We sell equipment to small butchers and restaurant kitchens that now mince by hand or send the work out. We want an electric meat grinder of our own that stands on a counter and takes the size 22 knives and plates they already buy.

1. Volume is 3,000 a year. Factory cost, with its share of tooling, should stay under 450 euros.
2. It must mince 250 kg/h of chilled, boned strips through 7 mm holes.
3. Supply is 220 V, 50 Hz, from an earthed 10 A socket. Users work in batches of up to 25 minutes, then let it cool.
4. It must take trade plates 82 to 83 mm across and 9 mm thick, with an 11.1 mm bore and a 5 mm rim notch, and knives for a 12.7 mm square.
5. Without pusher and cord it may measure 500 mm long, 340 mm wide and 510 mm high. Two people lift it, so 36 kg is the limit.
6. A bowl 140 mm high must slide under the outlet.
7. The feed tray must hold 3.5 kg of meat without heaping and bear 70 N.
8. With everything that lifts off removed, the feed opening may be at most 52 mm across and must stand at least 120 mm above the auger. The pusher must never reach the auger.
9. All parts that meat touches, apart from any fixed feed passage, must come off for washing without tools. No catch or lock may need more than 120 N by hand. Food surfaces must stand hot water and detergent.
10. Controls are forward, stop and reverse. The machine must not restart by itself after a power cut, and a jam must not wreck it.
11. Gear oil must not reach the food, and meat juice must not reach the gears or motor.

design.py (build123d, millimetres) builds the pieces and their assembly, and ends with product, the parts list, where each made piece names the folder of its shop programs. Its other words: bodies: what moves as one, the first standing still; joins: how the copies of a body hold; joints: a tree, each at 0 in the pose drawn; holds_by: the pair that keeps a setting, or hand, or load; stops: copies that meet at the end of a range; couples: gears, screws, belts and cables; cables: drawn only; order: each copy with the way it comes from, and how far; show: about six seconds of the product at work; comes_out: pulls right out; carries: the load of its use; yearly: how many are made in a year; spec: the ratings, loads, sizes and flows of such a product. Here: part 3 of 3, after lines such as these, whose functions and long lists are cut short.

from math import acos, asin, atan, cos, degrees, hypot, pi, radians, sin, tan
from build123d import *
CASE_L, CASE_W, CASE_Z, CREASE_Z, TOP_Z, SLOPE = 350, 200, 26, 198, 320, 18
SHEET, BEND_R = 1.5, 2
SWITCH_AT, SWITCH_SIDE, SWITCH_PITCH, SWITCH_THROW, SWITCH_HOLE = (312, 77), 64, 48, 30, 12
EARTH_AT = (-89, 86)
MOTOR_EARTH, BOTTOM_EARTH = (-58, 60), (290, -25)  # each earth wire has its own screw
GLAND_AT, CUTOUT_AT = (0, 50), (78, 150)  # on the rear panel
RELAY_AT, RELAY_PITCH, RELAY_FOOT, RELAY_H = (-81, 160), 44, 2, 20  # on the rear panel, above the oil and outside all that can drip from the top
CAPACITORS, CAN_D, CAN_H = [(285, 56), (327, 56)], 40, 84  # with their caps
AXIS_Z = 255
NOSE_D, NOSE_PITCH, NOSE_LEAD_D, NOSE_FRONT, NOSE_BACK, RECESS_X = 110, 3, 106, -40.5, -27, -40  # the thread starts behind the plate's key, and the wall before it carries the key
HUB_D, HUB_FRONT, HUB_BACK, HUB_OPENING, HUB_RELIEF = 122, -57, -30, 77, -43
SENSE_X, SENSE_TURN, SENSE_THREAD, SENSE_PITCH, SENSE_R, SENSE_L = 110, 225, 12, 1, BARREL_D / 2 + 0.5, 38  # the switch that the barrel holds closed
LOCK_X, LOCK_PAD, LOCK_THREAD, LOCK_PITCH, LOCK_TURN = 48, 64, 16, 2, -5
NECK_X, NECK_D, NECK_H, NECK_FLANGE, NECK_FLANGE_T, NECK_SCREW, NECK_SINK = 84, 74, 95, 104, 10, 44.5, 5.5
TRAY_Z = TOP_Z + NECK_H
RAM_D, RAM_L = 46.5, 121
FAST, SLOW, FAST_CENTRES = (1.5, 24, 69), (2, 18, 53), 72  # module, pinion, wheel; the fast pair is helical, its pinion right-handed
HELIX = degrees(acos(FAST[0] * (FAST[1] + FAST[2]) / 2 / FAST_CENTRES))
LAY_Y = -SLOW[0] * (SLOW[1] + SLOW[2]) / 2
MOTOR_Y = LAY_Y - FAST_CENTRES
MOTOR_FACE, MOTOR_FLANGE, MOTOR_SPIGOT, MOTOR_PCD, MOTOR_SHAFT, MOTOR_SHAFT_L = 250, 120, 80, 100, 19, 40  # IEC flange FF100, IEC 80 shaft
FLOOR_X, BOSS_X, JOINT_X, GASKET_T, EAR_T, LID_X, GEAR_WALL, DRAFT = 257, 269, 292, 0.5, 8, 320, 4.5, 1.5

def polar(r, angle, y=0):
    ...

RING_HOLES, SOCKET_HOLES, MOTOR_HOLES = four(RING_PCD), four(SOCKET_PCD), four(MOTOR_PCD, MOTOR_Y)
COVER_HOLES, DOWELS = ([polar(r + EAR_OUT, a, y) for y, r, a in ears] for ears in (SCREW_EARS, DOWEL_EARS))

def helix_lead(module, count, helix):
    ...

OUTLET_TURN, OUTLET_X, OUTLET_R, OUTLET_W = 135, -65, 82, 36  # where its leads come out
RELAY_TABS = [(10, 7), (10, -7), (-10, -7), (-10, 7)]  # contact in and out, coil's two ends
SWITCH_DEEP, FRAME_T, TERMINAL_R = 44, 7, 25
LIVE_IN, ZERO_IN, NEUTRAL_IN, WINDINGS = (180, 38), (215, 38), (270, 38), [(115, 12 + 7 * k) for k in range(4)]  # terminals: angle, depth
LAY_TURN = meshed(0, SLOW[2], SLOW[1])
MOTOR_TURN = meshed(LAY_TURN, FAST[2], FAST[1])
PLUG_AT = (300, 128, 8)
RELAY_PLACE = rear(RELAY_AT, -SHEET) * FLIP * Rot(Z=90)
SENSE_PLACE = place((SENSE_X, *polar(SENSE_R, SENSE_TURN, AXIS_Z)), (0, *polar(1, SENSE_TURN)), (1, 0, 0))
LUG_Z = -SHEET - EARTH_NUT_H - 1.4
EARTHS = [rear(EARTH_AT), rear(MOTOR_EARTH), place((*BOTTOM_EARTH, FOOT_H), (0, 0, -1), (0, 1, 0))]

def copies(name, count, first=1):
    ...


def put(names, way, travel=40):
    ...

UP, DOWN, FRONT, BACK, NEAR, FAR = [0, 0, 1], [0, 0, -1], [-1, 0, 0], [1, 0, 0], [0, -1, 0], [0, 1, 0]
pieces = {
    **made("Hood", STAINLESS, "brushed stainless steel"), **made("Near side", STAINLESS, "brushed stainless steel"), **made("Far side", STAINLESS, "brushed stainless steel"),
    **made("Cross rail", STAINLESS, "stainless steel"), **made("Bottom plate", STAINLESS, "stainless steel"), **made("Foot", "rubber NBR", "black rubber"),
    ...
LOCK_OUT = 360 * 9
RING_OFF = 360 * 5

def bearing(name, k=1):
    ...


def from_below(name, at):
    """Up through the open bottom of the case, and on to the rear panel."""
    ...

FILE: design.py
order = [
    {"group": "drive", "steps": [
        {"group": "shafts", "steps": [  # wheels and bearings are pressed on here, by their inner rings
            {"group": "lay shaft", "steps": [{"put": ["Pinion shaft-1"]}, put("First key-1", [0, *polar(1, LAY_TURN)]), put("First wheel-1", FRONT), put(bearing("Lay"), FRONT), put(bearing("Lay", 2), BACK)]},
            {"group": "output shaft", "steps": [{"put": ["Output shaft-1"]}, put("Output key-1", FAR), put("Output wheel-1", BACK, 50), put(bearing("Rear"), BACK), put(bearing("Front"), FRONT, 100)]},
            {"put": ["@output shaft"]}, put("@lay shaft", DOWN, 60)]},
        {"put": ["Gear case-1"]}, put("Output seal-1", BACK, 60), put(copies("Dowel", 2), BACK), put("@shafts", BACK, 160),
        put("Gasket-1", BACK, 50), put("Gear cover-1", BACK, 50), put(copies("Cover screw, thread lock", len(COVER_HOLES)), BACK, 70),
        {"group": "motor", "steps": [{"put": ["Motor-1", "Motor shaft-1"]}, put("Input seal-1", BACK, 60), put("Motor key-1", [0, *polar(1, MOTOR_TURN)], 90),
                                     put("Motor pinion-1", BACK, 50), put("End washer-1", BACK), put("Pinion screw, thread lock-1", BACK)]},
        put("Motor O-ring-1", FRONT), {**put("@motor", FRONT, 60), "lead": helix_lead(*FAST[:2], HELIX), "at": [MOTOR_FACE, 0, AXIS_Z + MOTOR_Y]},
        *[{"put": [screw], "path": [[-22, 0, 0], [0, 3 * y, 0]]} for screw, (y, _) in zip(copies("Motor screw, thread lock", 4), MOTOR_HOLES)],
        {"group": "socket", "steps": [{"put": ["Head socket-1"]}, put("Lock insert-1", NEAR), put("Drain elbow-1", DOWN), put("Barrel switch-1", [0, *polar(1, SENSE_TURN)])]},
        put("Coupling-1", FRONT), put("Cross pin-1", NEAR), put("Socket O-ring-1", FRONT, 110), put("@socket", FRONT, 110),
        *[{"put": [screw], "path": [[-24, 0, 0], [0, 3 * y, 0]]} for screw, (y, _) in zip(copies("Socket screw, thread lock", 4), SOCKET_HOLES)],
        {"group": "hose", "steps": [{"put": ["Drain hose-1"]}, put("Hose clip-1", NEAR)]}, put("@hose", FAR)]},

    {"group": "case", "steps": [
        {"group": "near side", "steps": [{"put": ["Near side-1"]}, put(["Clinch nut-1", "Clinch nut-3"], UP, 20)]},
        {"group": "far side", "steps": [{"put": ["Far side-1"]}, put(["Clinch nut-2", "Clinch nut-4"], UP, 20)]},
        {"put": ["Hood-1"]}, put(copies("Blind nut", 2), DOWN, 20), put(copies("Earth clinch nut", 2), FRONT, 20), put("Cross rail-1", DOWN, 300), put("@near side", NEAR, 50), put("@far side", FAR, 50),
        from_below("Overload cutout-1", CUTOUT_AT), put("Cutout nut-1", BACK),
        *[from_below(f"{name}-{k}", at) for k, at in enumerate((EARTH_AT, MOTOR_EARTH), 1) for name in ("Toothed washer", "Earth lug", "Earth screw")], put(copies("Earth nut", 2), BACK),
        from_below("Relay-1", RELAY_AT), put(copies("Relay screw", 2), BACK), *[from_below(nut, RELAY_AT) for nut in copies("Relay nut", 2)],
        put("Rating plate-1", NEAR), put(copies("Plate screw", 4), NEAR), put("Badge-1", NEAR)]},
    {"put": ["@drive"]}, put("@case", UP, 320), put("Cord gland-1", BACK), from_below("Gland nut-1", GLAND_AT),
    {"group": "neck", "steps": [{"put": ["Feed neck-1"]}, put("Neck O-ring-1", DOWN)]},
    put("Locating ring-1", FRONT), put(copies("Ring screw, thread lock", 4), FRONT), put("@neck", UP), put(copies("Neck screw, thread lock", 2), UP, 110),
    put("Top washer-1", UP), put("Top bolt, thread lock-1", UP), put("Oil plug-1", UP),
    put("Lever block-1", NEAR, 50), put(copies("Block screw", 2), NEAR, 60),
    {"put": ["Switch-1", "Switch shaft-1"], "path": [[0, 22, 0], [0, 0, -28], [0, 20, 0], [0, 0, -80]]},
    put("Switch frame-1", NEAR), put(copies("Switch screw", 4), NEAR), put("Switch dial-1", NEAR), put("Switch knob-1", NEAR), put("Knob screw-1", NEAR),
    {"group": "bottom", "steps": [{"put": ["Bottom plate-1"]}, put("Earth clinch nut-3", UP), put(["Start capacitor-1", "Run capacitor-1"], UP), put(copies("Capacitor nut", 2), DOWN),
                                  put("Toothed washer-3", UP), put("Earth lug-3", UP), put("Earth screw-3", UP), put("Earth nut-3", DOWN)]},
    put("@bottom", DOWN, 100), put(copies("Foot", 4), DOWN), put(copies("Foot washer", 4), DOWN), put(copies("Foot screw, thread lock", 4), DOWN),
    {"group": "barrel", "steps": [{"put": ["Barrel-1"]}, put("Plate key-1", UP), put("Bush-1", FRONT, 210)]},
    put("@barrel", FRONT, 170),
    {"group": "lever", "steps": [{"put": ["Lock spindle-1"]}, put("Lever-1", NEAR, 50)]}, put("@lever", NEAR, 70),
    {"group": "auger", "steps": [{"put": ["Auger-1"]}, put("Knife stud-1", FRONT), put("Thrust washer-1", BACK, 80)]},
    put("@auger", FRONT, 240), put("Knife-1", FRONT, 50), put("Plate-1", FRONT), put("Handwheel-1", FRONT, 50),
    {"group": "bracket", "steps": [{"put": ["Bracket-1"]}, put("Cradle-1", UP)]}, put("@bracket", UP), put(copies("Thumb screw", 2), UP, 20),
    {"group": "tray", "steps": [{"put": ["Tray-1"]}, put("Spigot-1", DOWN)]}, put("@tray", UP, 60),
    {"group": "pusher", "steps": [{"put": ["Pusher ram-1"]}, put("Pusher grip-1", UP)]}, put("@pusher", UP, 180),
    {"put": ["Mains plug-1"], "from": FAR, "travel": 40},
]


def cable(d, colour, *points):
    ways = [(Vector(b) - Vector(a)).normalized() for a, b in zip(points[:1] + points, points[1:] + points[-1:])]
    return {"d": d, "finish": f"{colour} rubber", "through": [["frame", list(point), list(way)] for point, way in zip(points, ways)]}


def motor_lead(k):
    """The last of a lead's way, into the side of the motor's outlet."""
    x = MOTOR_FACE + OUTLET_X + 4 * (5 - k)
    y, z, _ = Vector(polar(OUTLET_R - 6, OUTLET_TURN, AXIS_Z + MOTOR_Y)) + polar(OUTLET_W / 2, OUTLET_TURN + 90)
    return (x + 4, y - 16, z - 22), (x, y - 7, z - 7), (x, y, z)


def switch_lead(angle, deep):
    """The last of a lead's way, onto a terminal in the switch's rim."""
    return [(SWITCH_AT[0] + x, deep - CASE_W / 2, z) for x, z in (polar(r, angle, SWITCH_AT[1]) for r in (TERMINAL_R + 9, TERMINAL_R))]


# Wiring: the switch bridges the relay's contact at 0 only, so after a power cut, an overload, a hot winding or the barrel's removal the motor waits for it; all tabs take fully insulated receptacles
CORD = [(PLUG_AT[0] + 32, *PLUG_AT[1:]), (360, 127, 6), (415, 85, 5), (418, 25, 30), (390, *GLAND_AT), (CASE_L + 15, *GLAND_AT), (CASE_L - 10, *GLAND_AT)]
CORD_LUG, MOTOR_LUG, BOTTOM_LUG = (tuple((stud * Pos(0, -16, LUG_Z)).position) for stud in EARTHS)
CUTOUT_TABS = [(CASE_L - SHEET - 37, CUTOUT_AT[0], CUTOUT_AT[1] + z) for z in (-8, 8)]
CAN_LEADS = [[(x + a, y, CASE_Z + CAN_H + z) for z in (0, 8)] for x, y in CAPACITORS for a in (-2, 2)]
RELAY_IN, RELAY_OUT, COIL_LIVE, COIL_NEUTRAL = ([tuple((RELAY_PLACE * Pos(*at, RELAY_H + z)).position) for z in (18, 7)] for at in RELAY_TABS)
SENSE_IN, SENSE_OUT = ([tuple((SENSE_PLACE * Pos(x, 0, SENSE_L + z)).position) for z in (12, 0)] for x in (2.5, -2.5))

cables = [
    cable(8, "black", *CORD),  # sheath of the cord, 3 x 1.5
    cable(2.8, "brown", *CORD, (330, 2, 52), (330, 10, 70), (336, 18, 100), (334, 56, 128), (304, 78, 130), (302, 78, 140), CUTOUT_TABS[0]),  # live to the cut-out
    cable(2.8, "brown", CUTOUT_TABS[1], (302, 80, 158), (302, 90, 132), (332, 66, 126), (338, 0, 132), (332, -66, 122), (308, -88, 130), *RELAY_IN),  # live to the relay
    cable(2.8, "brown", *RELAY_OUT[::-1], (296, -78, 140), (276, -70, 100), *switch_lead(*LIVE_IN)),  # relay to the switch
    cable(2.4, "brown", *RELAY_IN[::-1], (292, -86, 138), (270, -74, 95), (272, -64, 58), *switch_lead(*ZERO_IN)),  # bridge at 0
    cable(2.4, "brown", *RELAY_OUT[::-1], (305, -76, 160), *COIL_LIVE),  # the relay holds itself
    cable(2.4, "blue", *COIL_NEUTRAL[::-1], (280, -88, 172), (235, -87, 182), (165, -84, 188), (128, -78, 180), *SENSE_IN),  # coil to the barrel switch
    cable(2.4, "blue", *SENSE_OUT[::-1], (125, -84, 166), (155, -91, 138), (181, -92, 118), *motor_lead(4)),  # barrel switch to the winding's thermostat
    cable(2.4, "blue", *switch_lead(*NEUTRAL_IN)[::-1], (290, -74, 38), (245, -86, 80), *motor_lead(5)),  # thermostat to neutral
    cable(2.8, "blue", *CORD, (330, -2, 50), (322, -35, 40), *switch_lead(*NEUTRAL_IN)),  # neutral to the switch
    cable(2.8, "green", *CORD, (330, -1, 48), (328, -20, 38), (332, -55, 34), (343, -86, 50), CORD_LUG),  # earth to its own screw
    cable(2.8, "green", MOTOR_LUG, (343, -59, 35), (315, -84, 36), (240, -88, 60), *motor_lead(10)),  # earth to the motor
    cable(2.8, "green", BOTTOM_LUG, (262, -30, 33), (236, -80, 48), *motor_lead(10)),  # and to the bottom plate
    *[cable(2.8, colour, *switch_lead(*WINDINGS[k])[::-1], (265, -90 + 3 * k, 116), *motor_lead(k)) for k, colour in enumerate(("red", "black", "white", "yellow"))],  # main and start windings
    *[cable(2.4, "black", *lead, (lead[0][0] - 20, 80 + 3 * k, 116), (248 - 3 * k, 74, 62), (246 - 3 * k, 0, 36), (242 - 3 * k, -78, 70), *motor_lead(6 + k)) for k, lead in enumerate(CAN_LEADS)],  # capacitors
]

RATED_WATTS, MOTOR_RPM, EFFICIENCY = 850, 1400, 0.85
RATIO = FAST[2] / FAST[1] * SLOW[2] / SLOW[1]
MOTOR_TORQUE = RATED_WATTS / (MOTOR_RPM * pi / 30)

product = {
    "name": "Electric meat grinder, size 22",
    "yearly": 3000,
    "pieces": pieces,
    "bodies": {
        "frame": ["Hood-1"],
        "rotor": ["Motor shaft-1", "Motor key-1", "Motor pinion-1", "End washer-1", "Pinion screw, thread lock-1"],
        "lay shaft": ["Pinion shaft-1", "First key-1", "First wheel-1", *copies("Lay bearing inner", 2)],
        "auger": ["Output shaft-1", "Output key-1", "Output wheel-1", "Front bearing inner-1", "Rear bearing inner-1", "Coupling-1", "Cross pin-1",
                  "Auger-1", "Thrust washer-1", "Knife stud-1", "Knife-1"],
        "handwheel": ["Handwheel-1"],
        "lever": ["Lock spindle-1", "Lever-1"],
        "knob": ["Switch shaft-1", "Switch knob-1", "Knob screw-1"],
        "pusher": ["Pusher ram-1", "Pusher grip-1"],
    },
    "joins": [
        ["Near side-1", "Hood-1", "weld"], ["Far side-1", "Hood-1", "weld"], ["Spigot-1", "Tray-1", "weld"],  # TIG, ground flush
        ["Cross rail-1", "Hood-1", "weld"],  # TIG stitches at its ends
        ["Plate key-1", "Barrel-1", "weld"],  # TIG round its outer end, dressed flush
        ["Knife stud-1", "Auger-1", "glue"],  # food-safe thread lock, against reverse running
        ["Cradle-1", "Bracket-1", "weld"],  # spot welds
        ["Pusher grip-1", "Pusher ram-1", "weld"],  # spin weld
        *[[nut, sheet, "press"] for nut, sheet in zip(copies("Clinch nut", 4), ["Near side-1", "Far side-1"] * 2)],
        *[[nut, "Hood-1", "press"] for nut in copies("Blind nut", 2) + copies("Earth clinch nut", 2)], ["Earth clinch nut-3", "Bottom plate-1", "press"],
        *[[part, "Gear case-1", "press"] for part in ("Output seal-1", *copies("Dowel", 2))], ["Input seal-1", "Motor-1", "press"],
        ["Lock insert-1", "Head socket-1", "glue"],  # thread lock
        ["Barrel switch-1", "Head socket-1", "glue"],  # thread lock, which also seals it
        ["Drain hose-1", "Drain elbow-1", "press"], ["Hose clip-1", "Drain hose-1", "clamp"],
        *[[part, "Pinion shaft-1", "press"] for part in ("First wheel-1", *copies("Lay bearing inner", 2))],
        *[[part, "Output shaft-1", "press"] for part in ("Output wheel-1", "Front bearing inner-1", "Rear bearing inner-1")],
        ["Cross pin-1", "Coupling-1", "press"], ["Bush-1", "Barrel-1", "press"], ["Lock spindle-1", "Lever-1", "press"],
        ["Badge-1", "Near side-1", "glue"], ["Switch dial-1", "Switch frame-1", "glue"],
        ["Tray-1", "Feed neck-1", "rests"], ["Tray-1", "Cradle-1", "rests"],
    ],
    "joints": [
        {"name": "motor", "type": "hinge", "on": "frame", "moves": "rotor", "at": [MOTOR_FACE, 0, AXIS_Z + MOTOR_Y], "axis": FRONT},
        {"name": "lay shaft", "type": "hinge", "on": "frame", "moves": "lay shaft", "at": [BOSS_X, 0, AXIS_Z + LAY_Y], "axis": FRONT},
        {"name": "auger", "type": "hinge", "on": "frame", "moves": "auger", "at": [BOSS_X, 0, AXIS_Z], "axis": FRONT},
        {"name": "handwheel", "type": "screw", "on": "frame", "moves": "handwheel", "at": [HUB_BACK, 0, AXIS_Z], "axis": BACK, "pitch": NOSE_PITCH, "range": [-RING_OFF, 0], "comes_out": True},
        {"name": "lock", "type": "screw", "on": "frame", "moves": "lever", "at": [LOCK_X, -LOCK_PAD, AXIS_Z], "axis": FAR, "pitch": LOCK_PITCH, "range": [-LOCK_OUT, 0], "comes_out": True},
        {"name": "switch", "type": "hinge", "on": "frame", "moves": "knob", "at": [SWITCH_AT[0], -CASE_W / 2, SWITCH_AT[1]], "axis": FAR, "range": [-SWITCH_THROW, SWITCH_THROW],
         "holds_by": ["Switch-1", "Switch shaft-1"]},  # left is forward, right is reverse
        {"name": "pusher", "type": "slide", "on": "frame", "moves": "pusher", "at": [NECK_X, 0, TRAY_Z], "axis": UP, "range": [0, RAM_L + 5], "comes_out": True, "holds_by": "hand"},
    ],
    "stops": [{"joint": "handwheel", "at": 0, "between": ["Handwheel-1", "Plate-1"]}, {"joint": "lock", "at": 0, "between": ["Lock spindle-1", "Barrel-1"]},
              {"joint": "pusher", "at": 0, "between": ["Pusher ram-1", "Tray-1"]}],
    "couples": [{"follows": "lay shaft", "drive": "motor", "ratio": -FAST[1] / FAST[2], "between": ["First wheel-1", "Motor pinion-1"]},
                {"follows": "auger", "drive": "lay shaft", "ratio": -SLOW[1] / SLOW[2], "between": ["Output wheel-1", "Pinion shaft-1"]}],
    "cables": cables,
    "order": order,
    "show": [{"move": {"lock": -120, "handwheel": -90}, "seconds": 0.6}, {"move": {"lock": 0, "handwheel": 0}, "seconds": 0.8},
             {"move": {"switch": -SWITCH_THROW, "pusher": 100}, "seconds": 1}, {"move": {"motor": 9000, "pusher": 0}, "seconds": 3.5, "steady": True},
             {"move": {"switch": 0}, "seconds": 0.4}],
    "carries": [{"on": ["Tray-1"], "newtons": 80}],
    "spec": {"volts": 220, "watts": RATED_WATTS, "size": [450, 300, None], "grams": 31500,
             "loads": [{"joint": "auger", "newton_metres": round(MOTOR_TORQUE * RATIO)}, {"joint": "lock", "newtons": 100}, {"joint": "pusher", "newtons": 100}],
             "work": [{"drive": "motor", "by": "motor", "out": "auger", "travel": round(360 / RATIO), "newtons": round(1000 * MOTOR_TORQUE * RATIO * EFFICIENCY), "rated": round(1000 * MOTOR_TORQUE)}]},
}
